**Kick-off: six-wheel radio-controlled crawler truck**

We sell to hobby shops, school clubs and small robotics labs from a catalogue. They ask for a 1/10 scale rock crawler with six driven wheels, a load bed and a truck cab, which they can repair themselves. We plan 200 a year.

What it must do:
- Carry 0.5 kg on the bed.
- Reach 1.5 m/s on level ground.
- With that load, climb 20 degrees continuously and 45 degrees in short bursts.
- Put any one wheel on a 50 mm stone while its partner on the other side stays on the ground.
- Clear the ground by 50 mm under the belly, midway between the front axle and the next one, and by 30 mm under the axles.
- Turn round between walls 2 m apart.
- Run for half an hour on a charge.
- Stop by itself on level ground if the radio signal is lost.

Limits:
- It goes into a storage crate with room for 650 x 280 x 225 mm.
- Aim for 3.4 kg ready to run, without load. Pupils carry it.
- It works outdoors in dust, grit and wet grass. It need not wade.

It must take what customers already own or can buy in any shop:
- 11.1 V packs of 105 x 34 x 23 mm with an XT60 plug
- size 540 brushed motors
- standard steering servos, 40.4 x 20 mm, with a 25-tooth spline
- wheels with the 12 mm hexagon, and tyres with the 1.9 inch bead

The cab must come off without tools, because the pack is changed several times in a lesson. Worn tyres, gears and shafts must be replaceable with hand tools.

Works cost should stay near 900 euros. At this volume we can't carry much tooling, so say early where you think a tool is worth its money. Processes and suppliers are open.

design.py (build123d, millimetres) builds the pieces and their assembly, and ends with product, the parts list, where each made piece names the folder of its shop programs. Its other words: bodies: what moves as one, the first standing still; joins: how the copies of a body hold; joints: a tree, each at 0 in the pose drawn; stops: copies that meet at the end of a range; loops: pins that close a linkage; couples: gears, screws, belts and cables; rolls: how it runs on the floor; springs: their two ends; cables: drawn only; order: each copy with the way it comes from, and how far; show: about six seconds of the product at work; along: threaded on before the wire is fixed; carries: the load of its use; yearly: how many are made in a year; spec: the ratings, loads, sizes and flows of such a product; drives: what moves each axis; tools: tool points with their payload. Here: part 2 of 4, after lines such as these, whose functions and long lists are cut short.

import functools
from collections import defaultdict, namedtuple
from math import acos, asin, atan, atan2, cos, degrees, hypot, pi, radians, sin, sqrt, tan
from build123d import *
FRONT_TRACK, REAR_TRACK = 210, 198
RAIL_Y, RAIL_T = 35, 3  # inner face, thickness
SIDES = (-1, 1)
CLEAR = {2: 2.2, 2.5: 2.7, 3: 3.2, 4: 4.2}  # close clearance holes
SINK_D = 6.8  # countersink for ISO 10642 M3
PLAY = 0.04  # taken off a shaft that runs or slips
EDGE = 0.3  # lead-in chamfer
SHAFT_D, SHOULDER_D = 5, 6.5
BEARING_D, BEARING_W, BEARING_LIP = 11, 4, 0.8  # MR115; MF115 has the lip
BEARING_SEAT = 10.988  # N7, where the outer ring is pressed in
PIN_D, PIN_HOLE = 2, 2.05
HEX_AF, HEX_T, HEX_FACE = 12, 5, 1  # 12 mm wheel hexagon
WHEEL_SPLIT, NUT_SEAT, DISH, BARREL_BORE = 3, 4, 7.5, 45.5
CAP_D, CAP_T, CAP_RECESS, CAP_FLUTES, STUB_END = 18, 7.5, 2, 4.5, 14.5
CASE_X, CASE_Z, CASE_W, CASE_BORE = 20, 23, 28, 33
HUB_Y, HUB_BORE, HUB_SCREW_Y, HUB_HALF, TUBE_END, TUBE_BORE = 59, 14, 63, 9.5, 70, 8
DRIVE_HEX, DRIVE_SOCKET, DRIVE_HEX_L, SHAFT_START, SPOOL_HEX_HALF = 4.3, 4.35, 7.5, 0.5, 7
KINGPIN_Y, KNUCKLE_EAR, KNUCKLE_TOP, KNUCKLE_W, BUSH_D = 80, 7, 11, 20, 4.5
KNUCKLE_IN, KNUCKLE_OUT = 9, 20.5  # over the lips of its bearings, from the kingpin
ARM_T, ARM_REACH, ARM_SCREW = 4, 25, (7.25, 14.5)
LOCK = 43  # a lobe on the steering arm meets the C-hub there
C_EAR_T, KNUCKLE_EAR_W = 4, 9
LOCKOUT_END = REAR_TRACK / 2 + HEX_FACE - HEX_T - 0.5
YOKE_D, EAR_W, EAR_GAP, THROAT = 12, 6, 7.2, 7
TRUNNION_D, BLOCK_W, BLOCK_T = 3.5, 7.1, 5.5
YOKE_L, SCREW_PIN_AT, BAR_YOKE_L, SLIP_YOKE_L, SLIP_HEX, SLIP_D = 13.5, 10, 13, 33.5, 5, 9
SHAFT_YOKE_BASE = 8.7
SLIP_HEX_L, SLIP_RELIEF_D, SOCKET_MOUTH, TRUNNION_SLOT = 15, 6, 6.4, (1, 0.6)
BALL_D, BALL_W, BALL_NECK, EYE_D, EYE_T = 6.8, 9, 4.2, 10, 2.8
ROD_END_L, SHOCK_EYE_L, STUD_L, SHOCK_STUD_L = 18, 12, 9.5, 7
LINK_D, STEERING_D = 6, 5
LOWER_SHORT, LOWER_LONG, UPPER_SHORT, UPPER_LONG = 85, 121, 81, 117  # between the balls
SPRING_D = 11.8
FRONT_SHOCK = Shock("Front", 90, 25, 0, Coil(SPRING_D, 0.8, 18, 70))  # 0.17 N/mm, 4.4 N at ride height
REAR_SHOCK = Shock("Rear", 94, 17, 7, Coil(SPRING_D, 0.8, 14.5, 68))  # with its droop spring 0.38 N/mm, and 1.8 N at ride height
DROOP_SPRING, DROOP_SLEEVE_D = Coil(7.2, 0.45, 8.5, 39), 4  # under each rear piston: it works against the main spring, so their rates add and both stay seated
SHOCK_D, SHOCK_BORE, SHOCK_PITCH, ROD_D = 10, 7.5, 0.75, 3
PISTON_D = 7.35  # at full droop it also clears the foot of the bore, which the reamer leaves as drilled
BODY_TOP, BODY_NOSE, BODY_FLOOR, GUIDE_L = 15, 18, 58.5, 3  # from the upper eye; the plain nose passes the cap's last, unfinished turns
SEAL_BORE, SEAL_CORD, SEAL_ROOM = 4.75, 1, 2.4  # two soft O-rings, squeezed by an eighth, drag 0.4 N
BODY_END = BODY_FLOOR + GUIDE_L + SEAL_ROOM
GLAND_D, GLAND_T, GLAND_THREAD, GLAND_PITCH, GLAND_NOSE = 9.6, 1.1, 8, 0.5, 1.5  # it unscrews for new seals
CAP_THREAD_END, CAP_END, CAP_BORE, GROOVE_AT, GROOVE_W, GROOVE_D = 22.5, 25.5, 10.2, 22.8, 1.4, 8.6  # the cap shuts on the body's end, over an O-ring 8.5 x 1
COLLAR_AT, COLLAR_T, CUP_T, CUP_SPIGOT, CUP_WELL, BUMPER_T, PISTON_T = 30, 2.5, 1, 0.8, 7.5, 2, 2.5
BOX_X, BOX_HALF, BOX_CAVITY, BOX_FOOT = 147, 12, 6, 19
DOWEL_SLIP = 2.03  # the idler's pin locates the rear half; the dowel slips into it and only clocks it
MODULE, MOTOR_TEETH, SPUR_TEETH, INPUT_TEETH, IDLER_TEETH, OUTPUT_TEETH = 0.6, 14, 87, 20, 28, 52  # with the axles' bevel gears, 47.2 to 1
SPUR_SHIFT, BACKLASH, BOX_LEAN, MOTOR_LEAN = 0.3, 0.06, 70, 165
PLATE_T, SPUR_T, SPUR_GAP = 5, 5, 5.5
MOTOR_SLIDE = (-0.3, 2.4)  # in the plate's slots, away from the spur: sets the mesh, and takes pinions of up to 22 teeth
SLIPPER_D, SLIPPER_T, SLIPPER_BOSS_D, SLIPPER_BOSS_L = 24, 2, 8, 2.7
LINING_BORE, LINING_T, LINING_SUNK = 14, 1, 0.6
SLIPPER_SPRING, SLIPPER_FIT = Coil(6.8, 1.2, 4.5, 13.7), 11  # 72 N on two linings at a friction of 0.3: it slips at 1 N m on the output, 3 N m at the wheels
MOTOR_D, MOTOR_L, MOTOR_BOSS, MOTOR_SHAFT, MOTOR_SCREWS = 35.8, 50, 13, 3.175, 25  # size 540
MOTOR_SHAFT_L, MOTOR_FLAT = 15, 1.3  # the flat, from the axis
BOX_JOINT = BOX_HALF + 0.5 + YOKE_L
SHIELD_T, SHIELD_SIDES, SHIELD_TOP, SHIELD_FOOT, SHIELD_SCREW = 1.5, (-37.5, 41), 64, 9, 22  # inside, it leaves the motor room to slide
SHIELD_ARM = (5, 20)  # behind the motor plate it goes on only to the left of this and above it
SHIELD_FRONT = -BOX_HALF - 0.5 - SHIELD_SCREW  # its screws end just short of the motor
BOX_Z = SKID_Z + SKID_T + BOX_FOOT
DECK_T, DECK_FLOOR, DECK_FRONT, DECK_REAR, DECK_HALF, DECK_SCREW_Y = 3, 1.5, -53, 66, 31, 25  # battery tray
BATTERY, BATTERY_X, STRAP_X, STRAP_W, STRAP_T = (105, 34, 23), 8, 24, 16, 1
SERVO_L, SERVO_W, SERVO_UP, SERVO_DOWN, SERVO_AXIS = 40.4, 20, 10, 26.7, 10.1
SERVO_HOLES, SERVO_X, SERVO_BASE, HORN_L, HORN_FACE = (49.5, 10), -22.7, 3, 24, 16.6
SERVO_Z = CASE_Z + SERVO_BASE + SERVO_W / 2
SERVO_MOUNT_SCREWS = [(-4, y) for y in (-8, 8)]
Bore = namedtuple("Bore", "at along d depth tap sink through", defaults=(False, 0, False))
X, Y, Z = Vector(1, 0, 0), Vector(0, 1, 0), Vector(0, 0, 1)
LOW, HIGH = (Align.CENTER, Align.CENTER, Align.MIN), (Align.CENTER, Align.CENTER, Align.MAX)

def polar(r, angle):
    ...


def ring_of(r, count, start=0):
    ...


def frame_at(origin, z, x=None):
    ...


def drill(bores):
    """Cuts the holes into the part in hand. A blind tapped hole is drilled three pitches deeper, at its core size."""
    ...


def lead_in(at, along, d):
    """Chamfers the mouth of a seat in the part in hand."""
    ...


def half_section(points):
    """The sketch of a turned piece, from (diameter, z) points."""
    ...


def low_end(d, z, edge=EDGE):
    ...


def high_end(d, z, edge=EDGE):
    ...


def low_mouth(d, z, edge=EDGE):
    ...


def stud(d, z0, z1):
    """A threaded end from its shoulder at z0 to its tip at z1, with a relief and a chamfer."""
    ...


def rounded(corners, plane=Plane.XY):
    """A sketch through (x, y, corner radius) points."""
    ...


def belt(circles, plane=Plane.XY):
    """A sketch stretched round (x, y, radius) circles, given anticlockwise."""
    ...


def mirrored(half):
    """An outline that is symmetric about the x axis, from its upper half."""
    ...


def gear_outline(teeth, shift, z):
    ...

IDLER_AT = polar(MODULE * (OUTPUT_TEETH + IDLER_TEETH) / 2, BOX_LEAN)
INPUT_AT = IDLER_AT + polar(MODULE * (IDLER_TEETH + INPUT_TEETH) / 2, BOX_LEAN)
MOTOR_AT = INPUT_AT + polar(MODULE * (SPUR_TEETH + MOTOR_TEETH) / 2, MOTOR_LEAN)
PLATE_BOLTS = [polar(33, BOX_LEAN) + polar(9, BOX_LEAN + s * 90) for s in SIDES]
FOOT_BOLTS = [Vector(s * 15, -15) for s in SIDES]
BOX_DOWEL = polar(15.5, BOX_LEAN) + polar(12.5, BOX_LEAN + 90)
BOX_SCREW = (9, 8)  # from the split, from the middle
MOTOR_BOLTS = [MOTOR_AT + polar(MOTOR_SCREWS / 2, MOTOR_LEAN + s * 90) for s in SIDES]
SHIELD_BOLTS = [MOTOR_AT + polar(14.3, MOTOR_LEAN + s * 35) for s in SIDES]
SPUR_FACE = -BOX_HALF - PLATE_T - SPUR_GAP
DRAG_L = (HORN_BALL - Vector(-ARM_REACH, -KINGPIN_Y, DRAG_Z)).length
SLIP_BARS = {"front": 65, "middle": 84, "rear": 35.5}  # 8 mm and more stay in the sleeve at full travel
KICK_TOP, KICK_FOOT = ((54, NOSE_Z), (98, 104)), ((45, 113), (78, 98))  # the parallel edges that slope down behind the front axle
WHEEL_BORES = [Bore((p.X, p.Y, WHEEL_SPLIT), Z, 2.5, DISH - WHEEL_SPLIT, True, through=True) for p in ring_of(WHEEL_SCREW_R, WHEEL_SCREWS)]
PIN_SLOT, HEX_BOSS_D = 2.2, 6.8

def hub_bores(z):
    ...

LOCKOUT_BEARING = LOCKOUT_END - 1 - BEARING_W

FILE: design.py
def make_lockout():
    """Closes a rear tube and carries the wheel bearing."""
    with BuildPart() as lockout:
        revolve(half_section([*low_end(2 * HUB_HALF, HUB_Y), (2 * HUB_HALF, TUBE_END + 1), (14.5, TUBE_END + 6), *high_end(14.5, LOCKOUT_END, 0.5), (9, LOCKOUT_END), (9, LOCKOUT_END - 1),
                              (BEARING_D, LOCKOUT_END - 1), (BEARING_D, LOCKOUT_BEARING - 0.5), (11.5, LOCKOUT_BEARING - 1.5), (11.5, TUBE_END + 0.2), (HUB_BORE, TUBE_END + 0.2), *low_mouth(HUB_BORE, HUB_Y)]), Axis.Z)
        drill(hub_bores(HUB_SCREW_Y))
    return lockout.part


def wheel_end(middle, journal):
    """The points of a stub from its journal to its M4 tip, for a tyre whose middle plane lies there."""
    shoulder = middle + HEX_FACE - 0.5
    return [*high_end(journal, shoulder, 0.2), *stud(4, shoulder, middle + STUB_END), (0, middle + STUB_END)]


def drive_pin_bore(middle):
    return Bore((SHAFT_D / 2, 0, middle + HEX_FACE - HEX_T + PIN_SLOT - PIN_D / 2), -X, PIN_HOLE, SHAFT_D, through=True)


def cut_drive_hex(z, length):
    with BuildSketch(Plane.XY.offset(z)) as waste:
        Circle(SHAFT_D)
        RegularPolygon(DRIVE_HEX / 2, 6, major_radius=False, mode=Mode.SUBTRACT)
    extrude(waste.sketch, length, mode=Mode.SUBTRACT)


def cut_fork():
    """Two round-ended ears about the origin, their pin along x."""
    with BuildSketch(Plane.YZ) as waste:
        with Locations((0, -THROAT)):
            Rectangle(YOKE_D + 2, THROAT + EAR_W, align=(Align.CENTER, Align.MIN))
        with Locations((0, -THROAT)):
            SlotOverall(2 * THROAT + EAR_W, EAR_W, rotation=90, mode=Mode.SUBTRACT)
    extrude(waste.sketch, YOKE_D, both=True, mode=Mode.SUBTRACT)
    with Locations((0, 0, -THROAT)):
        Box(EAR_GAP, YOKE_D, THROAT + EAR_W, align=LOW, mode=Mode.SUBTRACT)


def fork_head(base):
    return [*low_end(YOKE_D, -base), (YOKE_D, EAR_W / 2), (0, EAR_W / 2)]


def ear_bore(d):
    return Bore((YOKE_D / 2, 0, 0), -X, d, YOKE_D, through=True)


def make_rear_shaft(journal=SHAFT_D):
    """It is hardened; journal is larger before grinding."""
    with BuildPart() as shaft:
        revolve(half_section([(0, SHAFT_START), *low_end(journal, SHAFT_START, 0.6), (journal, TUBE_END + 0.05), *low_end(SHOULDER_D, TUBE_END + 0.05, 0.2), *high_end(SHOULDER_D, LOCKOUT_BEARING - 0.05, 0.2),
                              (journal, LOCKOUT_BEARING - 0.05), *wheel_end(REAR_TRACK / 2, journal)]), Axis.Z)
        cut_drive_hex(SHAFT_START, DRIVE_HEX_L)
        drill([drive_pin_bore(REAR_TRACK / 2)])
    return shaft.part


def make_front_shaft(journal=SHAFT_D):
    """Its fork lies about the kingpin, at the origin. It is hardened; journal is larger before grinding."""
    start, shoulder = SHAFT_START - KINGPIN_Y, TUBE_END + 0.05 - KINGPIN_Y
    with BuildPart() as shaft:
        revolve(half_section([(0, start), *low_end(journal, start, 0.6), (journal, shoulder), (SHOULDER_D, shoulder), (SHOULDER_D, -SHAFT_YOKE_BASE), *fork_head(SHAFT_YOKE_BASE)]), Axis.Z)
        cut_drive_hex(start, DRIVE_HEX_L)
        cut_fork()
        drill([ear_bore(TRUNNION_D)])
    return shaft.part


STUB_MIDDLE = FRONT_TRACK / 2 - KINGPIN_Y
STUB_BORES = [ear_bore(PIN_HOLE), drive_pin_bore(STUB_MIDDLE)._replace(at=(SHAFT_D / 2, 0, -drive_pin_bore(STUB_MIDDLE).at[2]))]


def make_stub_axle(journal=SHAFT_D):
    """Its fork lies about the kingpin, its wheel toward -z. It is hardened; journal is larger before grinding."""
    shoulder = 0.05 - KNUCKLE_IN
    with BuildPart() as stub:
        revolve(half_section([*[(d, -z) for d, z in wheel_end(STUB_MIDDLE, journal)[::-1]], (journal, shoulder), (SHOULDER_D, shoulder), (SHOULDER_D, 0.2 - SHAFT_YOKE_BASE), *fork_head(SHAFT_YOKE_BASE - 0.2)]), Axis.Z)
        cut_fork()
        drill(STUB_BORES)
    return stub.part


C_EAR_IN = KNUCKLE_TOP + 0.05
C_TOP = KNUCKLE_TOP + C_EAR_T
C_HUB_BORES = [*hub_bores(HUB_SCREW_Y - KINGPIN_Y), *[Bore((0, s * C_TOP, 0), -s * Y, BUSH_D, C_EAR_T + 1, through=True) for s in SIDES]]


def ears(width, root, low, high):
    """Two ears round the kingpin, which lies along y, from z = root."""
    tip = width / 2 if root < 0 else -width / 2
    for s in SIDES:
        extrude(rounded([(-width / 2, root, 0), (width / 2, root, 0), (width / 2, tip, 4), (-width / 2, tip, 4)], Plane.XZ.offset(s * low)), high - low, dir=-s * Y)


def make_c_hub():
    """The kingpin lies along y through the origin, the tube toward -z."""
    with BuildPart() as hub:
        with BuildSketch(Plane.XY.offset(HUB_Y - KINGPIN_Y)):
            add(rounded(mirrored([(-HUB_HALF, 7, 4), (-6, C_TOP, 1), (6, C_TOP, 1), (HUB_HALF, 7, 4)])))
            Circle(HUB_BORE / 2, mode=Mode.SUBTRACT)
        extrude(amount=TUBE_END - HUB_Y)
        ears(KNUCKLE_EAR_W, TUBE_END - KINGPIN_Y, C_EAR_IN, C_TOP)
        drill(C_HUB_BORES)
    return hub.part


KNUCKLE_BORES = [*[Bore((0, s * KNUCKLE_TOP, 0), -s * Y, 3, KNUCKLE_TOP - KNUCKLE_EAR + 1, True, through=True) for s in SIDES],
                 *[Bore((s * ARM_SCREW[0], KNUCKLE_TOP, ARM_SCREW[1]), -Y, 2.5, 5, True) for s in SIDES]]


def make_knuckle():
    """The kingpin lies along y through the origin, the wheel toward +z."""
    with BuildPart() as knuckle:
        with BuildSketch(Plane.XY.offset(KNUCKLE_IN + BEARING_LIP)):
            add(rounded([(-KNUCKLE_W / 2, KNUCKLE_TOP, 0.5), (KNUCKLE_W / 2, KNUCKLE_TOP, 0.5), (KNUCKLE_W / 2, -KNUCKLE_TOP, 5), (-KNUCKLE_W / 2, -KNUCKLE_TOP, 5)]))
            Circle(BEARING_SEAT / 2, mode=Mode.SUBTRACT)
        extrude(amount=KNUCKLE_OUT - KNUCKLE_IN - 2 * BEARING_LIP)
        ears(KNUCKLE_EAR_W, KNUCKLE_IN + BEARING_LIP, KNUCKLE_EAR, KNUCKLE_TOP)
        lead_in(Z * (KNUCKLE_IN + BEARING_LIP), Z, BEARING_SEAT)
        lead_in(Z * (KNUCKLE_OUT - BEARING_LIP), -Z, BEARING_SEAT)
        drill(KNUCKLE_BORES)
    return knuckle.part


ARM_BORES = [Bore((x, y, ARM_T), -Z, d, ARM_T, through=True) for x, y, d in [(-ARM_REACH, 0, CLEAR[3]), *[(s * ARM_SCREW[0], ARM_SCREW[1], CLEAR[2.5]) for s in SIDES]]]


def make_steering_arm():
    lobe = [Vector(-KNUCKLE_EAR_W / 2, y).rotate(Axis.Z, -LOCK) for y in (-8.8, -3.5)]  # lies flat on the C-hub's ear at full lock
    with BuildPart() as arm:
        extrude(rounded([(10, 11, 2), (10, 18, 2), (-10.5, 18, 3), (-14, 7, 4), (-ARM_REACH - 3.8, 3.4, 3.4), (-ARM_REACH - 3.8, -4.4, 3.4), (-14, -0.2, 4),
                         *[(p.X, p.Y, 1) for p in lobe], (-4, 11, 4)]), ARM_T, dir=Z)
        drill(ARM_BORES)
    return arm.part


BUSH_L = C_EAR_T + 0.1


def make_kingpin_bush():
    with BuildPart() as bush:
        revolve(half_section([(3.1, 0), *low_end(BUSH_D - PLAY, 0, 0.15), *high_end(BUSH_D - PLAY, BUSH_L, 0.15), (3.1, BUSH_L)]), Axis.Z)
    return bush.part


SERVO_POST = 8
SERVO_MOUNT_BORES = [*[Bore((x, y, CASE_Z + SERVO_BASE), -Z, CLEAR[3], SERVO_BASE, sink=SINK_D, through=True) for x, y in SERVO_MOUNT_SCREWS],
                     *[Bore((SERVO_X, s * SERVO_HOLES[0] / 2, SERVO_Z + u * SERVO_HOLES[1] / 2), X, 3, SERVO_POST, True, through=True) for s in SIDES for u in SIDES]]


def make_servo_mount():
    inside, outside = SERVO_L / 2 + 0.3, SERVO_HOLES[0] / 2 + 3.5
    with BuildPart() as mount:
        extrude(rounded(mirrored([(SERVO_X, outside, 1), (SERVO_X + SERVO_POST + 1, outside, 1), (2.5, 12, 3)]), Plane.XY.offset(CASE_Z)), SERVO_BASE, dir=Z)
        for s in SIDES:
            post = [(SERVO_X, s * inside, 1), (SERVO_X, s * outside, 1), (SERVO_X + SERVO_POST, s * outside, 1), (SERVO_X + SERVO_POST, s * inside, 1)]
            extrude(rounded(post, Plane.XY.offset(CASE_Z + SERVO_BASE)), SERVO_W - 1.5, dir=Z)
        drill(SERVO_MOUNT_BORES)
    return mount.part


# ================================================================ Driveshafts

def screw_pin_bores(side):
    return [Bore(side * YOKE_D / 2 - Z * SCREW_PIN_AT, -side, 3, 4.5, True, through=True), Bore(-side * YOKE_D / 2 - Z * SCREW_PIN_AT, side, PIN_HOLE, 4.5, through=True)]


HUB_YOKE_BORES, BAR_YOKE_BORES = [ear_bore(TRUNNION_D), *screw_pin_bores(X)], [ear_bore(PIN_HOLE), *screw_pin_bores(Y)]
SLIP_SOCKET = SLIP_HEX + 0.08
BAR_BORES = [Bore((0, SLIP_HEX / 2, THROAT - SCREW_PIN_AT), -Y, PIN_HOLE, SLIP_HEX, through=True)]


def make_hub_yoke():
    bore = SHAFT_D + 0.05
    with BuildPart() as yoke:
        revolve(half_section([(bore, -YOKE_L), (6.7, -YOKE_L), (6.7, 0.4 - YOKE_L), *fork_head(YOKE_L - 0.4)[:-1], (bore, EAR_W / 2)]), Axis.Z)
        cut_fork()
        drill(HUB_YOKE_BORES)
    return yoke.part


def make_hex_yoke(length, outside, bores):
    with BuildPart() as yoke:
        revolve(half_section([(0, SOCKET_MOUTH / 2 - length), (SOCKET_MOUTH, -length), *outside]), Axis.Z)
        with BuildSketch():
            RegularPolygon(SLIP_SOCKET / 2, 6, major_radius=False)
        extrude(amount=-length, mode=Mode.SUBTRACT)
        cut_fork()
        drill(bores)
    return yoke.part


def make_bar_yoke():
    return make_hex_yoke(BAR_YOKE_L, fork_head(BAR_YOKE_L), BAR_YOKE_BORES)


SLIP_RELIEF = Bore((0, 0, -THROAT), -Z, SLIP_RELIEF_D, SLIP_YOKE_L - THROAT - SLIP_HEX_L)


def make_slip_yoke():
    return make_hex_yoke(SLIP_YOKE_L, [*low_end(SLIP_D, -SLIP_YOKE_L), (SLIP_D, -SHAFT_YOKE_BASE - 1.5), (YOKE_D, -SHAFT_YOKE_BASE), *fork_head(0)[2:]], [ear_bore(PIN_HOLE), SLIP_RELIEF])


def make_slip_bar(length):
    with BuildPart() as bar:
        with BuildSketch():
            RegularPolygon(SLIP_HEX / 2, 6, major_radius=False)
        extrude(amount=-length)
        drill(BAR_BORES)
    return bar.part


def make_front_slip_bar():
    return make_slip_bar(SLIP_BARS["front"])


def make_middle_slip_bar():
    return make_slip_bar(SLIP_BARS["middle"])


def make_rear_slip_bar():
    return make_slip_bar(SLIP_BARS["rear"])


BLOCK_BORES = [Bore(side * BLOCK_W / 2, -side, d, BLOCK_W, sink=d + 2 * EDGE, through=True) for side, d in ((X, TRUNNION_D), (Y, PIN_D - 0.02))]


def make_joint_block():
    with BuildPart() as block:
        with BuildSketch():
            RectangleRounded(BLOCK_W, BLOCK_W, 0.8)
        extrude(amount=BLOCK_T / 2, both=True)
        chamfer(block.edges().filter_by(Plane.XY), EDGE)
        drill(BLOCK_BORES)
    return block.part


TRUNNION_BORES = [Bore((TRUNNION_D / 2, 0, 0), -X, PIN_HOLE, TRUNNION_D, through=True)]


def make_trunnion():
    half = YOKE_D / 2 - 0.2
    with BuildPart() as pin:
        revolve(half_section([(0, -half), *low_end(TRUNNION_D - PLAY, -half), *high_end(TRUNNION_D - PLAY, half), (0, half)]), Axis.Z)
        with Locations((0, 0, half)):
            Box(TRUNNION_D, *TRUNNION_SLOT, align=HIGH, mode=Mode.SUBTRACT)  # in line with the hole: a blade turns it to meet the pin
        drill(TRUNNION_BORES)
    return pin.part


# ================================================================ Links and shocks

def make_link(between, d=LINK_D):
    half = between / 2 - ROD_END_L
    end = [*high_end(d, half), *stud(4, half, half + STUD_L), (0, half + STUD_L)]
    with BuildPart() as link:
        revolve(half_section([*[(w, -z) for w, z in end[::-1]], *end]), Axis.Z)
    return link.part


def make_short_lower_link():
    return make_link(LOWER_SHORT)


def make_long_lower_link():
    return make_link(LOWER_LONG)


def make_short_upper_link():
    return make_link(UPPER_SHORT)


def make_long_upper_link():
    return make_link(UPPER_LONG)


def make_tie_rod():
    return make_link(2 * KINGPIN_Y, STEERING_D)


def make_drag_link():
    return make_link(DRAG_L, STEERING_D)


# Body, cap, collar and gland lie with the upper eye at the origin and the lower one toward -z.
SHOCK_THREAD_END, PISTON_STUD, PISTON_BORE = 38, PISTON_T + 2, 2.05
GLAND_SHOULDER, GLAND_CORE, GLAND_BORE = BODY_FLOOR + 0.8, GLAND_THREAD - 0.7, ROD_D + 0.2
SPRING_TOP = COLLAR_AT + COLLAR_T


def rod_foot(shock):
    """From the upper eye to the lower eye's shank, at ride height."""
    return shock.length - SHOCK_EYE_L


def piston_seat(shock):
    """From the upper eye to the piston's underside, at ride height."""
    return BODY_FLOOR - shock.sleeve - shock.droop


def bump(shock):
    """How far it shuts from ride height, until the rubber bumper meets the gland."""
    return round(rod_foot(shock) - CUP_T - BUMPER_T - BODY_END - GLAND_T, 1)


def spring_fit(shock):
    return rod_foot(shock) - CUP_T - SPRING_TOP


def make_shock_body():
    plain, relief, nose = SHOCK_D - 1, GLAND_SHOULDER + 2 * GLAND_PITCH, BODY_END - GLAND_NOSE
    foot = [*low_end(GLAND_CORE, -BODY_END, 0.2), (GLAND_CORE, -nose - 0.35), (GLAND_THREAD, -nose), (GLAND_THREAD, -relief), (GLAND_CORE, -relief), (GLAND_CORE, -GLAND_SHOULDER), (plain, -GLAND_SHOULDER)]
    groove = [(SHOCK_D, -GROOVE_AT - GROOVE_W), (GROOVE_D, -GROOVE_AT - GROOVE_W), (GROOVE_D, -GROOVE_AT), (SHOCK_D, -GROOVE_AT)]
    with BuildPart() as body:
        revolve(half_section([*foot, (plain, -SHOCK_THREAD_END), (SHOCK_D, 0.5 - SHOCK_THREAD_END), *groove, (SHOCK_D, -BODY_NOSE), (plain, 0.5 - BODY_NOSE), *high_end(plain, -BODY_TOP, 0.2), (SHOCK_BORE, -BODY_TOP),
                              (SHOCK_BORE, -BODY_FLOOR), (ROD_D + 0.05, -BODY_FLOOR), (ROD_D + 0.05, SEAL_ROOM - BODY_END), (SEAL_BORE, SEAL_ROOM - BODY_END), *low_mouth(SEAL_BORE, -BODY_END, 0.2)]), Axis.Z)
    return body.part


def make_shock_cap():
    tip = SHOCK_STUD_L - SHOCK_EYE_L
    with BuildPart() as cap:
        revolve(half_section([(0, -BODY_TOP), (SHOCK_D, -BODY_TOP), (SHOCK_D, -CAP_THREAD_END), (CAP_BORE, -CAP_THREAD_END), *low_mouth(CAP_BORE, -CAP_END), *low_end(13, -CAP_END),
                              *high_end(13, -SHOCK_EYE_L - 1, 1), (7, -SHOCK_EYE_L), *stud(3, -SHOCK_EYE_L, tip), (0, tip)]), Axis.Z)
    return cap.part


def make_shock_collar():
    """One sets the spring's preload; a second is jammed against it."""
    with BuildPart() as collar:
        revolve(half_section([(SHOCK_D, -SPRING_TOP), *low_end(13, -SPRING_TOP), *high_end(13, -COLLAR_AT), (SHOCK_D, -COLLAR_AT)]), Axis.Z)
    return collar.part


def make_shock_gland():
    """It screws over the body's foot and shuts on its end."""
    top, foot = -GLAND_SHOULDER - 0.3, -BODY_END - GLAND_T
    with BuildPart() as gland:
        revolve(half_section([(GLAND_BORE, foot), *low_end(GLAND_D, foot), *high_end(GLAND_D, top, 0.2), (GLAND_THREAD, top), (GLAND_THREAD, -BODY_END), (GLAND_BORE, -BODY_END)]), Axis.Z)
    return gland.part


def make_shock_rod(shock):
    """The piston lies on z = 0, over the sleeve if there is one. The rod's length sets the droop."""
    tip = piston_seat(shock) - rod_foot(shock) - SHOCK_STUD_L
    with BuildPart() as rod:
        revolve(half_section([(0, tip), *low_end(ROD_D, tip), (ROD_D, -shock.sleeve), (2, -shock.sleeve), *high_end(2, PISTON_STUD, 0.25), (0, PISTON_STUD)]), Axis.Z)
    return rod.part


def make_front_shock_rod():
    return make_shock_rod(FRONT_SHOCK)


def make_rear_shock_rod():
    return make_shock_rod(REAR_SHOCK)


PISTON_BORES = [Bore((s * 2.55, 0, 0), Z, 1, PISTON_T, through=True) for s in SIDES]


def make_shock_piston():
    """It runs in 1.3 ml of silicone oil; the air above the oil makes room for the rod."""
    with BuildPart() as piston:
        revolve(half_section([(PISTON_BORE, 0), *low_end(PISTON_D, 0, 0.15), *high_end(PISTON_D, PISTON_T, 0.15), (PISTON_BORE, PISTON_T)]), Axis.Z)
        drill(PISTON_BORES)
    return piston.part


def make_spring_cup():
    with BuildPart() as cup:
        revolve(half_section([(3.1, 0), *low_end(SPRING_D + 0.7, 0), (SPRING_D + 0.7, CUP_T), (10, CUP_T), *high_end(10, CUP_T + CUP_SPIGOT),
                              (CUP_WELL, CUP_T + CUP_SPIGOT), (CUP_WELL, CUP_T), (3.1, CUP_T)]), Axis.Z)
    return cup.part


def make_droop_sleeve():
    """Clamped under a rear piston, it ends the stroke before the droop spring is solid."""
    with BuildPart() as sleeve:
        revolve(half_section([(PISTON_BORE, 0), *low_end(DROOP_SLEEVE_D, 0, 0.15), *high_end(DROOP_SLEEVE_D, REAR_SHOCK.sleeve, 0.15), (PISTON_BORE, REAR_SHOCK.sleeve)]), Axis.Z)
    return sleeve.part


def make_spring(coil, fitted):
    with BuildPart() as spring:
        Cylinder(coil.d / 2, fitted, align=LOW)
        Cylinder(coil.d / 2 - coil.wire, fitted, align=LOW, mode=Mode.SUBTRACT)
    return spring.part


def make_front_spring():
    return make_spring(FRONT_SHOCK.spring, spring_fit(FRONT_SHOCK))


def make_rear_spring():
    return make_spring(REAR_SHOCK.spring, spring_fit(REAR_SHOCK))


DROOP_FIT = BODY_FLOOR - piston_seat(REAR_SHOCK)


def make_droop_spring():
    return make_spring(DROOP_SPRING, DROOP_FIT)


# ================================================================ Gearbox: z runs along its shafts from the split, y is up

def gearbox_bores(side):
    """side is -1 for the front half, 1 for the rear."""
    out = side * Z
    bolts = [Bore((p.X, p.Y, 0), out, CLEAR[3], BOX_HALF, through=True) for p in PLATE_BOLTS]
    bolts += [Bore((p.X, p.Y, 0), out, 3 if side < 0 else CLEAR[3], BOX_HALF, side < 0, through=True) for p in FOOT_BOLTS]
    shafts = [Bore((p.X, p.Y, side * BOX_CAVITY), out, 8.5, BOX_HALF - BOX_CAVITY, through=True) for p in ([Vector(), INPUT_AT] if side < 0 else [Vector()])]
    pins = [Bore((IDLER_AT.X, IDLER_AT.Y, side * IDLER_HALF), out, SHAFT_D, 5.5), Bore((BOX_DOWEL.X, BOX_DOWEL.Y, 0), out, PIN_D if side < 0 else DOWEL_SLIP, 5.5)]
    if side > 0:
        shafts.append(Bore((INPUT_AT.X, INPUT_AT.Y, BOX_CAVITY), Z, 8.5, BEARING_W + 0.5))
    return bolts + shafts + pins + [Bore((s * BOX_SCREW[1], -BOX_FOOT, side * BOX_SCREW[0]), Y, 3, 5.5, True) for s in SIDES]


IDLER_HALF = BEARING_W + 0.05


def make_gearbox_half(side):
    with BuildPart() as half:
        extrude(belt([(-15, -15, 4), (15, -15, 4), (INPUT_AT.X, INPUT_AT.Y, 10.5), (0, 0, BOX_FOOT + 0.5)]), BOX_HALF, dir=side * Z)
        with BuildSketch():
            for at, teeth in ((Vector(), OUTPUT_TEETH), (IDLER_AT, IDLER_TEETH), (INPUT_AT, INPUT_TEETH)):
                with Locations(at):
                    Circle(MODULE * (teeth / 2 + 2))
        extrude(amount=side * BOX_CAVITY, mode=Mode.SUBTRACT)
        with BuildSketch(Plane.XY.offset(side * IDLER_HALF)):  # bears on the idler's inner ring
            with Locations(IDLER_AT):
                Circle(3.4)
        extrude(amount=side * (BOX_CAVITY - IDLER_HALF))
        with BuildSketch(Plane.XY.offset(side * BOX_CAVITY)):
            with Locations((0, 0), INPUT_AT):
                Circle(BEARING_D / 2)
        extrude(amount=side * BEARING_W, mode=Mode.SUBTRACT)
        for at in (Vector(), INPUT_AT):
            lead_in(at + Z * side * BOX_CAVITY, side * Z, BEARING_D)
        drill(gearbox_bores(side))
    return half.part


def make_gearbox_front():
    return make_gearbox_half(-1)


def make_gearbox_rear():
    return make_gearbox_half(1)


PLATE_BORES = [*[Bore((p.X, p.Y, -BOX_HALF), -Z, 3, PLATE_T, True, through=True) for p in PLATE_BOLTS + SHIELD_BOLTS], Bore((INPUT_AT.X, INPUT_AT.Y, -BOX_HALF), -Z, 8.5, PLATE_T, through=True)]
PLATE_SLOTS = [([p + polar(by, MOTOR_LEAN) for by in MOTOR_SLIDE], wide) for p, wide in ((MOTOR_AT, MOTOR_BOSS + 0.1), *[(p, CLEAR[3]) for p in MOTOR_BOLTS])]


def make_motor_plate():
    with BuildPart() as plate:
        foot = polar(20, BOX_LEAN)
        extrude(belt([(foot.X, foot.Y, 8), (PLATE_BOLTS[0].X, PLATE_BOLTS[0].Y, 4.5), (INPUT_AT.X, INPUT_AT.Y, 11), (MOTOR_AT.X, MOTOR_AT.Y, 18.5)], Plane.XY.offset(-BOX_HALF)), PLATE_T, dir=-Z)
        with BuildSketch(Plane.XY.offset(-BOX_HALF)):
            for (near, far), wide in PLATE_SLOTS:
                SlotCenterPoint((near + far) / 2, far, wide)
        extrude(amount=-PLATE_T, mode=Mode.SUBTRACT)
        drill(PLATE_BORES)
    return plate.part


GEAR_SHOULDER, INPUT_HALF = BOX_CAVITY - 0.05, 3.75
SPUR_MIDDLE, SLIPPER_HALF = SPUR_FACE - SPUR_T / 2, SPUR_T / 2 - LINING_SUNK + LINING_T + SLIPPER_T
INPUT_STEP, INPUT_HEX_L = SPUR_MIDDLE - SLIPPER_HALF + 0.5, 2 * SLIPPER_HALF - 0.5
SLIPPER_NUT = SPUR_MIDDLE - SLIPPER_HALF - SLIPPER_FIT
INPUT_END = SLIPPER_NUT - 6


def make_input_shaft():
    step, end = INPUT_STEP, BOX_CAVITY + BEARING_W
    with BuildPart() as shaft:
        revolve(half_section([(0, INPUT_END), *stud(4, step, INPUT_END)[::-1], *low_end(SHAFT_D, step, 0.2), (SHAFT_D, -GEAR_SHOULDER), (SHOULDER_D, -GEAR_SHOULDER), (SHOULDER_D, GEAR_SHOULDER),
                              (SHAFT_D, GEAR_SHOULDER), *high_end(SHAFT_D, end), (0, end)]), Axis.Z)
        extrude(gear_outline(INPUT_TEETH, 0, 0), INPUT_HALF, both=True)
        cut_drive_hex(step, INPUT_HEX_L)  # drives the slipper's plates
    return shaft.part


IDLER_FACE = BEARING_W - BEARING_LIP  # between the lips of its two bearings


def make_idler_gear():
    with BuildPart() as gear:
        extrude(gear_outline(IDLER_TEETH, 0, 0), IDLER_FACE, both=True)
        Cylinder(BEARING_D / 2, 2 * BEARING_W, mode=Mode.SUBTRACT)  # J7, a push fit: the bearings' flanges locate the gear
        for s in SIDES:
            lead_in(Z * s * IDLER_FACE, -s * Z, BEARING_D)
    return gear.part


OUTPUT_PIN, OUTPUT_FACES = 3.7, (-3.8, 1.8)
OUTPUT_GEAR_BORES = [Bore((5, 0, OUTPUT_PIN), -X, PIN_D - 0.02, 10, through=True)]
OUTPUT_WEB_BORES = [Bore((p.X, p.Y, OUTPUT_FACES[0]), Z, 6, OUTPUT_FACES[1] - OUTPUT_FACES[0], through=True) for p in ring_of(9, 6, 30)]  # to save weight
OUTPUT_BORES = [Bore((SHOULDER_D / 2, 0, OUTPUT_PIN), -X, PIN_HOLE, SHOULDER_D, through=True), *[Bore((SHAFT_D / 2, 0, s * (BOX_JOINT - SCREW_PIN_AT)), -X, PIN_HOLE, SHAFT_D, through=True) for s in SIDES]]


def make_output_gear():
    with BuildPart() as gear:
        extrude(gear_outline(OUTPUT_TEETH, 0, OUTPUT_FACES[0]), OUTPUT_FACES[1] - OUTPUT_FACES[0], dir=Z)
        revolve(half_section([(0, OUTPUT_FACES[1]), (10, OUTPUT_FACES[1]), *high_end(10, 5.6, 0.2), (0, 5.6)]), Axis.Z)
        Cylinder(SHOULDER_D / 2, 20, mode=Mode.SUBTRACT)
        drill(OUTPUT_GEAR_BORES + OUTPUT_WEB_BORES)
    return gear.part


def make_output_shaft():
    end = [*high_end(SHOULDER_D - 0.02, GEAR_SHOULDER, 0.2), (SHAFT_D, GEAR_SHOULDER), *high_end(SHAFT_D, BOX_JOINT - THROAT), (0, BOX_JOINT - THROAT)]
    with BuildPart() as shaft:
        revolve(half_section([*[(d, -z) for d, z in end[::-1]], *end]), Axis.Z)
        drill(OUTPUT_BORES)
    return shaft.part


def lining_outline(play):
    with BuildSketch() as outline:
        RegularPolygon(SLIPPER_D / 2 + play, 6, major_radius=False)
        fillet(outline.vertices(), 3.5 + play)
    return outline.sketch


def make_spur_gear():
    """It runs free on the bosses of the slipper's plates, and carries a lining in each face."""
    with BuildPart() as gear:
        extrude(gear_outline(SPUR_TEETH, -SPUR_SHIFT, SPUR_FACE), SPUR_T, dir=-Z)
        for s in SIDES:
            extrude(Pos(0, 0, SPUR_MIDDLE + s * SPUR_T / 2) * lining_outline(0.05), LINING_SUNK, dir=-s * Z, mode=Mode.SUBTRACT)
        drill([Bore((0, 0, SPUR_FACE), -Z, SLIPPER_BOSS_D, SPUR_T)])
    return gear.part


def make_slipper_lining():
    with BuildPart() as lining:
        extrude(lining_outline(0), LINING_T)
        drill([Bore((0, 0, 0), Z, LINING_BORE, LINING_T)])
    return lining.part


def make_slipper_plate():
    """Its back lies on z = 0."""
    boss, top = SLIPPER_BOSS_D - PLAY, SLIPPER_T + SLIPPER_BOSS_L
    with BuildPart() as plate:
        revolve(half_section([(0, 0), *low_end(SLIPPER_D, 0), *high_end(SLIPPER_D, SLIPPER_T, 0.2), (boss, SLIPPER_T), *high_end(boss, top), (0, top)]), Axis.Z)
        with BuildSketch():
            RegularPolygon(DRIVE_SOCKET / 2, 6, major_radius=False)
        extrude(amount=top, mode=Mode.SUBTRACT)
    return plate.part


def make_slipper_spring():
    return make_spring(SLIPPER_SPRING, SLIPPER_FIT)


MOTOR_PINION_FACE, MOTOR_PINION_L, MOTOR_PINION_HUB, MOTOR_PINION_BORE, GRUB_AT, GRUB_L = 6.5, 11, 7.2, 3.2, 8.75, 3
MOTOR_PINION_BORES = [Bore((MOTOR_PINION_HUB / 2, 0, GRUB_AT), -X, 3, MOTOR_PINION_HUB / 2, True, through=True)]


def make_motor_pinion():
    """It slips on the 3.175 shaft of a 540 motor; a set screw bears on the shaft's flat."""
    with BuildPart() as gear:
        extrude(gear_outline(MOTOR_TEETH, SPUR_SHIFT, 0), MOTOR_PINION_FACE, dir=Z)
        Cylinder(MOTOR_PINION_HUB / 2, MOTOR_PINION_L, align=LOW)
        drill([Bore((0, 0, 0), Z, MOTOR_PINION_BORE, MOTOR_PINION_L), *MOTOR_PINION_BORES])
    return gear.part


SHIELD_POST_L = -BOX_HALF - PLATE_T - SHIELD_FRONT
SHIELD_BORES = [Bore((p.X, p.Y, SHIELD_FRONT), Z, CLEAR[3], SHIELD_POST_L, through=True) for p in SHIELD_BOLTS]


def shield_outline(left, right, top, corner, by):
    """The inside, grown by so much at its sides and top; it starts lower than the outside, which leaves the shield open below."""
    low = SHIELD_FOOT - SHIELD_T + by
    return [(left - by, low, 0), (right + by, low, 0), (right + by, top + by, corner + by), (left - by, top + by, corner + by)]


def make_splash_shield():
    """Over motor, spur gear and slipper, with a bay in front for the slipper's spring and nut. It lifts off."""
    nose, rear = INPUT_END - 1 - SHIELD_T, MOTOR_L - BOX_HALF
    hood, bay = (*SHIELD_SIDES, SHIELD_TOP, 15), (INPUT_AT.X - 6, INPUT_AT.X + 6, INPUT_AT.Y + 6, 3)
    right, low = SHIELD_ARM
    with BuildPart() as shield:
        for by, mode in ((SHIELD_T, Mode.ADD), (0, Mode.SUBTRACT)):
            for sizes, start, end in ((hood, SHIELD_FRONT, rear), (bay, nose, SHIELD_FRONT + SHIELD_T)):
                extrude(rounded(shield_outline(*sizes, by), Plane.XY.offset(start + SHIELD_T - by)), end - start, dir=Z, mode=mode)
        waste = [(-45, 0, 0), (45, 0, 0), (45, 70, 0), (right, 70, 0), (right, low, 0), (-45, low, 0)]  # room for gearbox, rail and leads
        extrude(rounded(waste, Plane.XY.offset(-BOX_HALF - 0.5)), MOTOR_L + 2, dir=Z, mode=Mode.SUBTRACT)
        with Locations(*[(p.X, p.Y, -BOX_HALF - PLATE_T) for p in SHIELD_BOLTS]):
            Cylinder(3.6, SHIELD_POST_L, align=HIGH)  # posts that stand on the motor plate
        drill(SHIELD_BORES)
    return shield.part


# ================================================================ Bought parts

def make_screw(head, d, length):
    with BuildPart() as screw:
        shank = [(0, -length), *low_end(d, -length, 0.12 * d)]
        if head == "button":  # ISO 7380
            top, key = 1.65, 2
            revolve(half_section([*shank, (d, 0), (5.7, 0), (5.7, 0.25), (5.2, 0.75), (4.2, 1.3), (2.8, top), (0, top)]), Axis.Z)
        elif head == "sunk":  # ISO 10642
            top, key = 0, 2
            revolve(half_section([*shank, (d, -1.86), (6.72, 0), (0, 0)]), Axis.Z)
        else:  # ISO 4762
            top, (wide, key) = d, {2: (3.8, 1.5), 2.5: (4.5, 2), 3: (5.5, 2.5)}[d]
            revolve(half_section([*shank, (d, 0), (wide, 0), *high_end(wide, d, 0.08 * d), (0, d)]), Axis.Z)
        with BuildSketch(Plane.XY.offset(top)):
            RegularPolygon(key / 2, 6, major_radius=False)
        extrude(amount=-0.42 * d, mode=Mode.SUBTRACT)
    return screw.part


def make_tapping_screw():
    with BuildPart() as screw:
        revolve(half_section([(0, -13), (0.6, -13), (2.9, -10.7), (2.9, 0), (5.5, 0), (5.5, 1.4), (3.6, 2.4), (0, 2.4)]), Axis.Z)
        with Locations((0, 0, 2.4)):
            Box(3, 0.7, 2.4, mode=Mode.SUBTRACT)
            Box(0.7, 3, 2.4, mode=Mode.SUBTRACT)
    return screw.part


def make_nut(d, across, body, high):
    with BuildPart() as nut:
        with BuildSketch():
            RegularPolygon(across / 2, 6, major_radius=False)
        extrude(amount=body)
        if high > body:
            revolve(half_section([(0, body), (0.95 * across, body), *high_end(0.95 * across, high, 0.4), (0, high)]), Axis.Z)
        Cylinder(d / 2, high, align=LOW, mode=Mode.SUBTRACT)
    return nut.part


def make_pin(d, length, edge=None):
    with BuildPart() as pin:
        revolve(half_section([(0, 0), *low_end(d, 0, edge or d / 10), *high_end(d, length, edge or d / 10), (0, length)]), Axis.Z)
    return pin.part

def make_set_screw():
    with BuildPart() as screw:
        revolve(half_section([(0, -GRUB_L), *low_end(3, -GRUB_L, 0.5), *high_end(3, 0), (0, 0)]), Axis.Z)
        with BuildSketch():
            RegularPolygon(0.75, 6, major_radius=False)
        extrude(amount=-1.2, mode=Mode.SUBTRACT)
    return screw.part


SCREW_PIN_THREAD = 3


def make_screw_pin():
    with BuildPart() as pin:
        revolve(half_section([(0, -11.5), *low_end(PIN_D, -11.5, 0.2), (PIN_D, -SCREW_PIN_THREAD), *low_end(3, -SCREW_PIN_THREAD), (3, 0), (0, 0)]), Axis.Z)
        with BuildSketch():
            RegularPolygon(0.75, 6, major_radius=False)
        extrude(amount=-1.6, mode=Mode.SUBTRACT)
    return pin.part


WASHER_T = 0.5


def make_washer(bore, d, thick):
    with BuildPart() as washer:
        Cylinder(d / 2, thick, align=LOW)
        Cylinder(bore / 2, thick, align=LOW, mode=Mode.SUBTRACT)
    return washer.part


def make_sleeve(bore, d, length):
    with BuildPart() as sleeve:
        revolve(half_section([(bore, 0), *low_end(d, 0, 0.1), *high_end(d, length, 0.1), (bore, length)]), Axis.Z)
    return sleeve.part


def make_outer_ring(inner, d, lip=0):
    """With its seals, which lie a little below its faces."""
    seal, bore = d - 1.4, inner + 0.1
    outside = [(d + 2 * lip, 0), (d + 2 * lip, lip), (d, lip)] if lip else [(d, 0)]
    with BuildPart() as ring:
        revolve(half_section([(bore, 0.3), (seal, 0.3), (seal, 0), *outside, (d, BEARING_W), (seal, BEARING_W), (seal, BEARING_W - 0.3), (bore, BEARING_W - 0.3)]), Axis.Z)
    return ring.part


def make_o_ring(bore, cord):
    with BuildPart() as ring:
        Torus((bore + cord) / 2, cord / 2)
    return ring.part


def make_rod_end(length, thread, shank, depth):
    """The ball's bore lies along y, the shank points to -z."""
    flat, neck = min(5, length - depth - 0.7), min(length - 4, 10)
    with BuildPart() as end:
        Cylinder(EYE_D / 2, EYE_T, rotation=(90, 0, 0))
        revolve(half_section([(0, -length), *low_end(shank, -length), (shank, -3), (0, -3)]), Axis.Z)
        for s in SIDES:
            extrude(rounded([(s * EYE_T / 2, 0, 0), (s * EYE_T / 2, -flat, 0), (s * (shank / 2 + 0.1), -neck, 0), (s * shank, 0, 0)], Plane.YZ), shank, both=True, mode=Mode.SUBTRACT)
        Sphere(BALL_D / 2 + 0.03, rotation=(90, 0, 0), mode=Mode.SUBTRACT)
        drill([Bore((0, 0, -length), Z, thread, depth)])
    return end.part


def make_ball():
    with BuildPart() as ball:
        Sphere(BALL_D / 2)
        Cylinder(BALL_NECK / 2, BALL_W)
        Cylinder(3.05 / 2, BALL_W, mode=Mode.SUBTRACT)
    return ball.part


MOTOR_TAB = 11.8


def make_motor():
    with BuildPart() as motor:
        Cylinder(MOTOR_D / 2, MOTOR_L - 7, align=HIGH)
        fillet(motor.faces().sort_by(Axis.Z)[-1].edges(), 0.9)
        with Locations((0, 0, 7 - MOTOR_L)):
            Cylinder(MOTOR_D / 2 - 0.5, 7, align=HIGH)  # end bell
            Cylinder(MOTOR_BOSS / 2, 10, align=HIGH)
        Cylinder(MOTOR_BOSS / 2, 4.5, align=LOW)
        Cylinder(MOTOR_SHAFT / 2 + 0.02, 11, mode=Mode.SUBTRACT)
        with Locations(*[(s * MOTOR_TAB, 0, -MOTOR_L) for s in SIDES]):
            Box(0.4, 3.6, 6, align=HIGH)  # terminals
        with Locations(*[(s * MOTOR_SCREWS / 2, 0, 0) for s in SIDES]):
            Cylinder(1.5, 6, mode=Mode.SUBTRACT)
        with Locations(*[(0, s * MOTOR_D / 2, -12) for s in SIDES]):
            Box(12.5, 4, 12, mode=Mode.SUBTRACT)  # vents
    return motor.part


def make_motor_shaft():
    with BuildPart() as shaft:
        revolve(half_section([(0, -5.4), (MOTOR_SHAFT, -5.4), *high_end(MOTOR_SHAFT, MOTOR_SHAFT_L, 0.2), (0, MOTOR_SHAFT_L)]), Axis.Z)
        with Locations((MOTOR_FLAT + 1, 0, 5)):
            Box(2, MOTOR_SHAFT, MOTOR_SHAFT_L, align=LOW, mode=Mode.SUBTRACT)
    return shaft.part


SPLINE_D, SPLINE_FOOT, SPLINE_TOP = 5.9, SERVO_UP + 1.6, SERVO_UP + 5.4


def make_servo_case():
    middle = SERVO_AXIS - SERVO_L / 2
    with BuildPart() as case:
        with BuildSketch(Plane.XY.offset(-SERVO_DOWN)):
            with Locations((middle, 0)):
                RectangleRounded(SERVO_L, SERVO_W, 1)
        extrude(amount=SERVO_UP + SERVO_DOWN)
        for z in (5, -17.5):  # seams of lid and floor
            with BuildSketch(Plane.XY.offset(z)):
                with Locations((middle, 0)):
                    Rectangle(SERVO_L + 1, SERVO_W + 1)
                    Rectangle(SERVO_L - 0.5, SERVO_W - 0.5, mode=Mode.SUBTRACT)
            extrude(amount=0.25, mode=Mode.SUBTRACT)
        with BuildSketch():
            with Locations((middle, 0)):
                RectangleRounded(54.5, SERVO_W, 1.6)
                with GridLocations(*SERVO_HOLES, 2, 2):
                    Circle(2.2, mode=Mode.SUBTRACT)
        extrude(amount=2.5)
        with Locations((0, 0, SERVO_UP)):
            Cylinder(6.5, SPLINE_FOOT - SERVO_UP, align=LOW)
            with Locations((-8, 0)):
                Cylinder(5, SPLINE_FOOT - SERVO_UP, align=LOW)
        drill([Bore((0, 0, SPLINE_FOOT), -Z, SPLINE_D + 0.1, 4)])
    return case.part


def make_servo_output():
    with BuildPart() as output:
        revolve(half_section([(0, SPLINE_FOOT - 4), (SPLINE_D, SPLINE_FOOT - 4), (SPLINE_D, SPLINE_TOP), (3, SPLINE_TOP), (3, SPLINE_TOP - 6), (0, SPLINE_TOP - 6)]), Axis.Z)
        with Locations((0, 0, SPLINE_TOP)):
            with PolarLocations(SPLINE_D / 2, 25):
                Box(0.6, 0.3, 3.4, align=HIGH, mode=Mode.SUBTRACT)
    return output.part


HORN_T = 4.4


def make_servo_horn():
    with BuildPart() as horn:
        extrude(belt([(0, 0, 5.5), (0, HORN_L, 3.8)], Plane.XY.offset(HORN_FACE)), HORN_T, dir=-Z)
        drill([Bore((0, 0, SPLINE_TOP), -Z, SPLINE_D, HORN_T), *[Bore((0, y, HORN_FACE), -Z, CLEAR[3], HORN_T) for y in (0, HORN_L)]])
        with Locations((0, 0, SPLINE_TOP)):
            with PolarLocations(SPLINE_D / 2, 25):
                Box(0.5, 0.26, 3.1, align=HIGH)
    return horn.part


def make_battery():
    with BuildPart() as battery:
        Box(*BATTERY, align=LOW)
        fillet(battery.edges(), 2.5)
    return battery.part


def make_strap():
    wide, high = BATTERY[1], BATTERY[2] + DECK_FLOOR
    with BuildPart() as strap:
        with BuildSketch(Plane.YZ):
            with Locations((0, high / 2)):
                RectangleRounded(wide + 2 * STRAP_T, high + 2 * STRAP_T, 1.1)
                RectangleRounded(wide, high, 0.1, mode=Mode.SUBTRACT)
        extrude(amount=STRAP_W / 2, both=True)
    return strap.part


ESC, RECEIVER, XT60 = (38, 22, 16), (28, 21, 12), (8, 15.5, 8)
ESC_X, RECEIVER_X, OUTLET_X = 124, 160, 15.5  # between the two link screws of the far tray
XT60_X, XT60_NOSE, SIGNAL_PLUG, SIGNAL_PLUGS_X = -13.5, (6, 12, 7), (2.5, 7.8, 12), (-10, -7)
BULLET_D, BULLET_L, BULLET_SLEEVE, BULLETS_Y = 4, 8, (5.5, 10), (-7.5, -1)


def make_controller():
    with BuildPart() as esc:
        Box(*ESC, align=LOW)
        fillet(esc.edges().filter_by(Axis.Z), 2)
        with Locations((2, 0, ESC[2])):
            with GridLocations(1, 3, 1, 7):
                Box(20, 1.2, 5, align=LOW)  # fins
        with Locations((XT60_X, 0, ESC[2])):
            Box(*XT60_NOSE, align=HIGH, mode=Mode.SUBTRACT)  # XT60 socket
        with Locations((OUTLET_X, 6, ESC[2])):
            Cylinder(2, 1.5, align=LOW)  # switch
        drill([Bore((OUTLET_X, y, ESC[2]), -Z, BULLET_D, BULLET_L) for y in BULLETS_Y])  # the motor's sockets
    return esc.part


def make_battery_plug():
    with BuildPart() as plug:
        Box(*XT60, align=LOW)
        chamfer(plug.edges().filter_by(Axis.Z).group_by(Axis.Y)[0], 2)  # its key
        Box(*XT60_NOSE, align=HIGH)
    return plug.part


def make_motor_plug():
    d, high = BULLET_SLEEVE
    with BuildPart() as plug:
        revolve(half_section([(0, -BULLET_L), *low_end(BULLET_D, -BULLET_L, 0.6), (BULLET_D, 0), (d, 0), *high_end(d, high, 0.8), (0, high)]), Axis.Z)
    return plug.part


KICK_WAY = (Vector(KICK_TOP[1]) - Vector(KICK_TOP[0])).normalized()
KICK_DEPTH = (Vector(KICK_FOOT[0]) - Vector(KICK_TOP[0])).cross(KICK_WAY).length
SIGNAL_D, TIE_AT, TIE_W, TIE_T = 1.3, 19, 2.5, 1  # the tie lies so far down the slope


def make_cable_tie():
    """Drawn shut round a rail and the servo's lead, which runs along z."""
    wide = RAIL_T + SIGNAL_D
    with BuildPart() as tie:
        with BuildSketch():
            RectangleRounded(wide + 2 * TIE_T, KICK_DEPTH + 2 * TIE_T, TIE_T)
            Rectangle(wide, KICK_DEPTH, mode=Mode.SUBTRACT)
        extrude(amount=TIE_W / 2, both=True)
        with Locations((wide / 2 + 1.8, 0)):
            Box(3.6, 5, 4.7)  # head
    return tie.part


def make_receiver():
    with BuildPart() as receiver:
        Box(*RECEIVER, align=LOW)
        fillet(receiver.edges().filter_by(Axis.Z), 1.5)
        with Locations(*[(x, 0, RECEIVER[2]) for x in (*SIGNAL_PLUGS_X, -4)]):
            Box(*SIGNAL_PLUG[:2], 6, align=HIGH, mode=Mode.SUBTRACT)  # three channels
    return receiver.part


def make_signal_plug():
    with BuildPart() as plug:
        Box(*SIGNAL_PLUG)
    return plug.part


# ================================================================ Where the copies go, what moves, and the order of assembly

# Every screw and plain nut that ends in a metal thread is set with medium thread locker; the others have nylon locknuts or go into plastic.
# Axles, gearbox, universal joints and slip bars are packed with lithium grease, the receiver's sockets with silicone grease; the slipper runs dry.
places, bodies = defaultdict(list), defaultdict(list, frame=[])
joins, joints, loops, couples, stops, springs, order = [], [], [], [], [], [], []
WORLD = Location()


def put(piece, place, body="frame"):
    places[piece].append(place)
    name = f"{piece}-{len(places[piece])}"
    bodies[body].append(name)
    return name


def copies(piece, shape):
    return [place * shape for place in places[piece]]


def point(place, at=(0, 0, 0)):
    return (place * Pos(Vector(at))).position


def way(place, along=Z):
    return point(place, along) - place.position


def step(names, side=None, travel=0):
    names = [names] if isinstance(names, str) else list(names)
    return {"put": names} if side is None else {"put": names, "from": side, "travel": travel}


def path(name, *moves):
    return {"put": [name], "path": list(moves)}


def group(name, steps):
    return {"group": name, "steps": steps}


def joint(name, kind, on, moves, at, axis, **more):
    joints.append({"name": name, "type": kind, "on": on, "moves": moves, "at": at, "axis": axis, **more})


def screws(piece, seats, body="frame", travel=0):
    """Screws on these seats, all facing one way, and their step."""
    length = float(piece.rpartition("x")[2])
    return step([put(piece, seat, body) for seat in seats], way(seats[0]), travel or length + 1)


def nut(piece, seat, body="frame", travel=6):
    return step(put(piece, seat, body), way(seat), travel)


def bearing(place, housing, shaft, kind="Bearing"):
    """Both rings of a bearing that stands on the place."""
    return [put(f"{kind} outer ring", place, housing), put(f"{kind} inner ring", place, shaft)]


def yoke_on(place, body, piece="Hub yoke", side=X):
    """A yoke about the place, and the step that pins it to its shaft."""
    yoke = put(piece, place, body)
    pin = put("Screw pin", place * frame_at(side * (YOKE_D / 2 - 0.1) - Z * SCREW_PIN_AT, side), body)
    return yoke, step(pin, way(place, side), 13)


def cross(place, body):
    """Block, trunnion and pin of a universal joint; the trunnion lies along x."""
    block = put("Joint block", place, body)
    trunnion = put("Trunnion", place * frame_at((0, 0, 0), X, Y), body)
    pin = put("Joint pin", place * frame_at((0, -YOKE_D / 2, 0), Y), body)
    joins.append([pin, block, "press"])
    return block, step(trunnion, way(place, X), 13), step(pin, way(place, Y), 13)


def rod_end(kind, at, toward, bolt, body, holder):
    """An eye whose shank points toward the other end, and its ball on the bolt."""
    z = (at - toward).normalized()
    return [put(kind, frame_at(at, z, bolt.cross(z).normalized()), body), put(f"{kind} ball", frame_at(at, bolt), holder)]


def link(name, piece, a, b):
    """a and b: (ball centre, bolt direction, body that holds the ball). Gives the steps that build it."""
    along = (b[0] - a[0]).normalized()
    rod = put(piece, frame_at((a[0] + b[0]) / 2, along), name)
    ends = [rod_end("Rod end", p[0], q[0], p[1], name, p[2]) for p, q in ((a, b), (b, a))]
    return group(name, [step(rod), step(ends[0], -along, STUD_L + 1), step(ends[1], along, STUD_L + 1)])


def shock(name, top, foot, kind, axle):
    up = (top - foot).normalized()
    place, body, rod = frame_at(top, up), f"{name} body", f"{name} rod"
    at, seat = lambda s: place * Pos(0, 0, -s), piston_seat(kind)
    tube, gland, shaft = put("Shock body", place, body), put("Shock gland", place, body), put(f"{kind.name} shock rod", at(seat), rod)
    piston, cap, coil = put("Shock piston", at(seat), rod), put("Shock cap", place, body), put(f"{kind.name} spring", at(SPRING_TOP + spring_fit(kind)), rod)
    joint(f"{name} top", "ball", "frame", body, top, Y)
    joint(name, "slide", body, rod, top - up * BODY_FLOOR, up, range=[-kind.droop, bump(kind)], lifted=True)
    loops.append({"between": [rod, axle], "type": "ball", "at": foot, "axis": Y})
    cup, bumper = put("Spring cup", at(rod_foot(kind)), rod), put("Shock bumper", at(rod_foot(kind) - CUP_T - BUMPER_T / 2), rod)
    springs.append({"copy": coil, "from": [body, point(at(SPRING_TOP))], "to": [rod, point(at(SPRING_TOP + spring_fit(kind)))]})
    inside = [put("Droop spring", at(BODY_FLOOR), rod), put("Droop sleeve", at(seat + kind.sleeve), rod)] if kind.sleeve else []
    if inside:
        springs.append({"copy": inside[0], "from": [body, point(at(BODY_FLOOR))], "to": [rod, point(at(seat))]})
    stops.extend([{"joint": name, "at": -kind.droop, "between": [inside[1] if inside else piston, tube]}, {"joint": name, "at": bump(kind), "between": [bumper, gland]}])
    return group(name, [step(tube), *[step(put("Shock collar", at(s), body), -up, 42) for s in (-COLLAR_T, 0)],  # the collars' thread doesn't pass the gland
                        *[step(put("Rod seal", at(BODY_END - SEAL_ROOM * k / 4), body), -up, 5) for k in (3, 1)], step(gland, -up, 6),
                        step(shaft, up, 77), *[step(copy, up, 45) for copy in inside], step(piston, up, 25), step(put("Piston nut", at(seat - PISTON_T), rod), up, 23),
                        step(put("Cap seal", at(GROOVE_AT + GROOVE_W / 2), body), up, 10), step(cap, up, 12), step(bumper, -up, 12), step(coil, -up, 60), step(cup, -up, 10),
                        step(rod_end("Shock eye", foot, top, Y, rod, axle), -up, 8), step(rod_end("Shock eye", top, foot, Y, body, "frame"), up, 8)])


def wheel(name, place, body):
    """A wheel about the place, its z outward. Gives the steps that build it and put it on its stub."""
    out, at = way(place), lambda w: place * Pos(0, 0, w)
    tyre = put("Tyre", place, body)
    build = group(name, [step(tyre), step(put("Tyre foam", place, body), out, 40), step(put("Bead ring", place, body), out, 40), step(put("Wheel face", place, body), out, 26),
                         step(put("Wheel back", place, body), -out, 26),
                         screws("Cap screw M2.5x6", [place * frame_at((b.at[0], b.at[1], WHEEL_SPLIT - 2), -Z) for b in WHEEL_BORES], body, 24)])
    pin = put("Drive pin", place * frame_at((-5, 0, drive_pin_bore(0).at[2]), X), body)
    return [step(pin, way(place, X), 9), step(put("Hex hub", at(HEX_FACE), body), out, 20), build, step("@" + name, out, 38),
            nut("Locknut M4", at(NUT_SEAT), body, 12), step(put("Hub cap", at(DISH), body), out, 9)]


def mesh_phase(teeth, phase, other, toward):
    """The turn of the other gear that puts it in mesh."""
    return toward + 180 - (180 - teeth * (toward - phase)) / other


BOX_PLACE = frame_at((BOX_X, 0, BOX_Z), X, Y)
MOTOR_PLACE = BOX_PLACE * frame_at(MOTOR_AT - Z * BOX_HALF, -Z, polar(1, MOTOR_LEAN + 90))
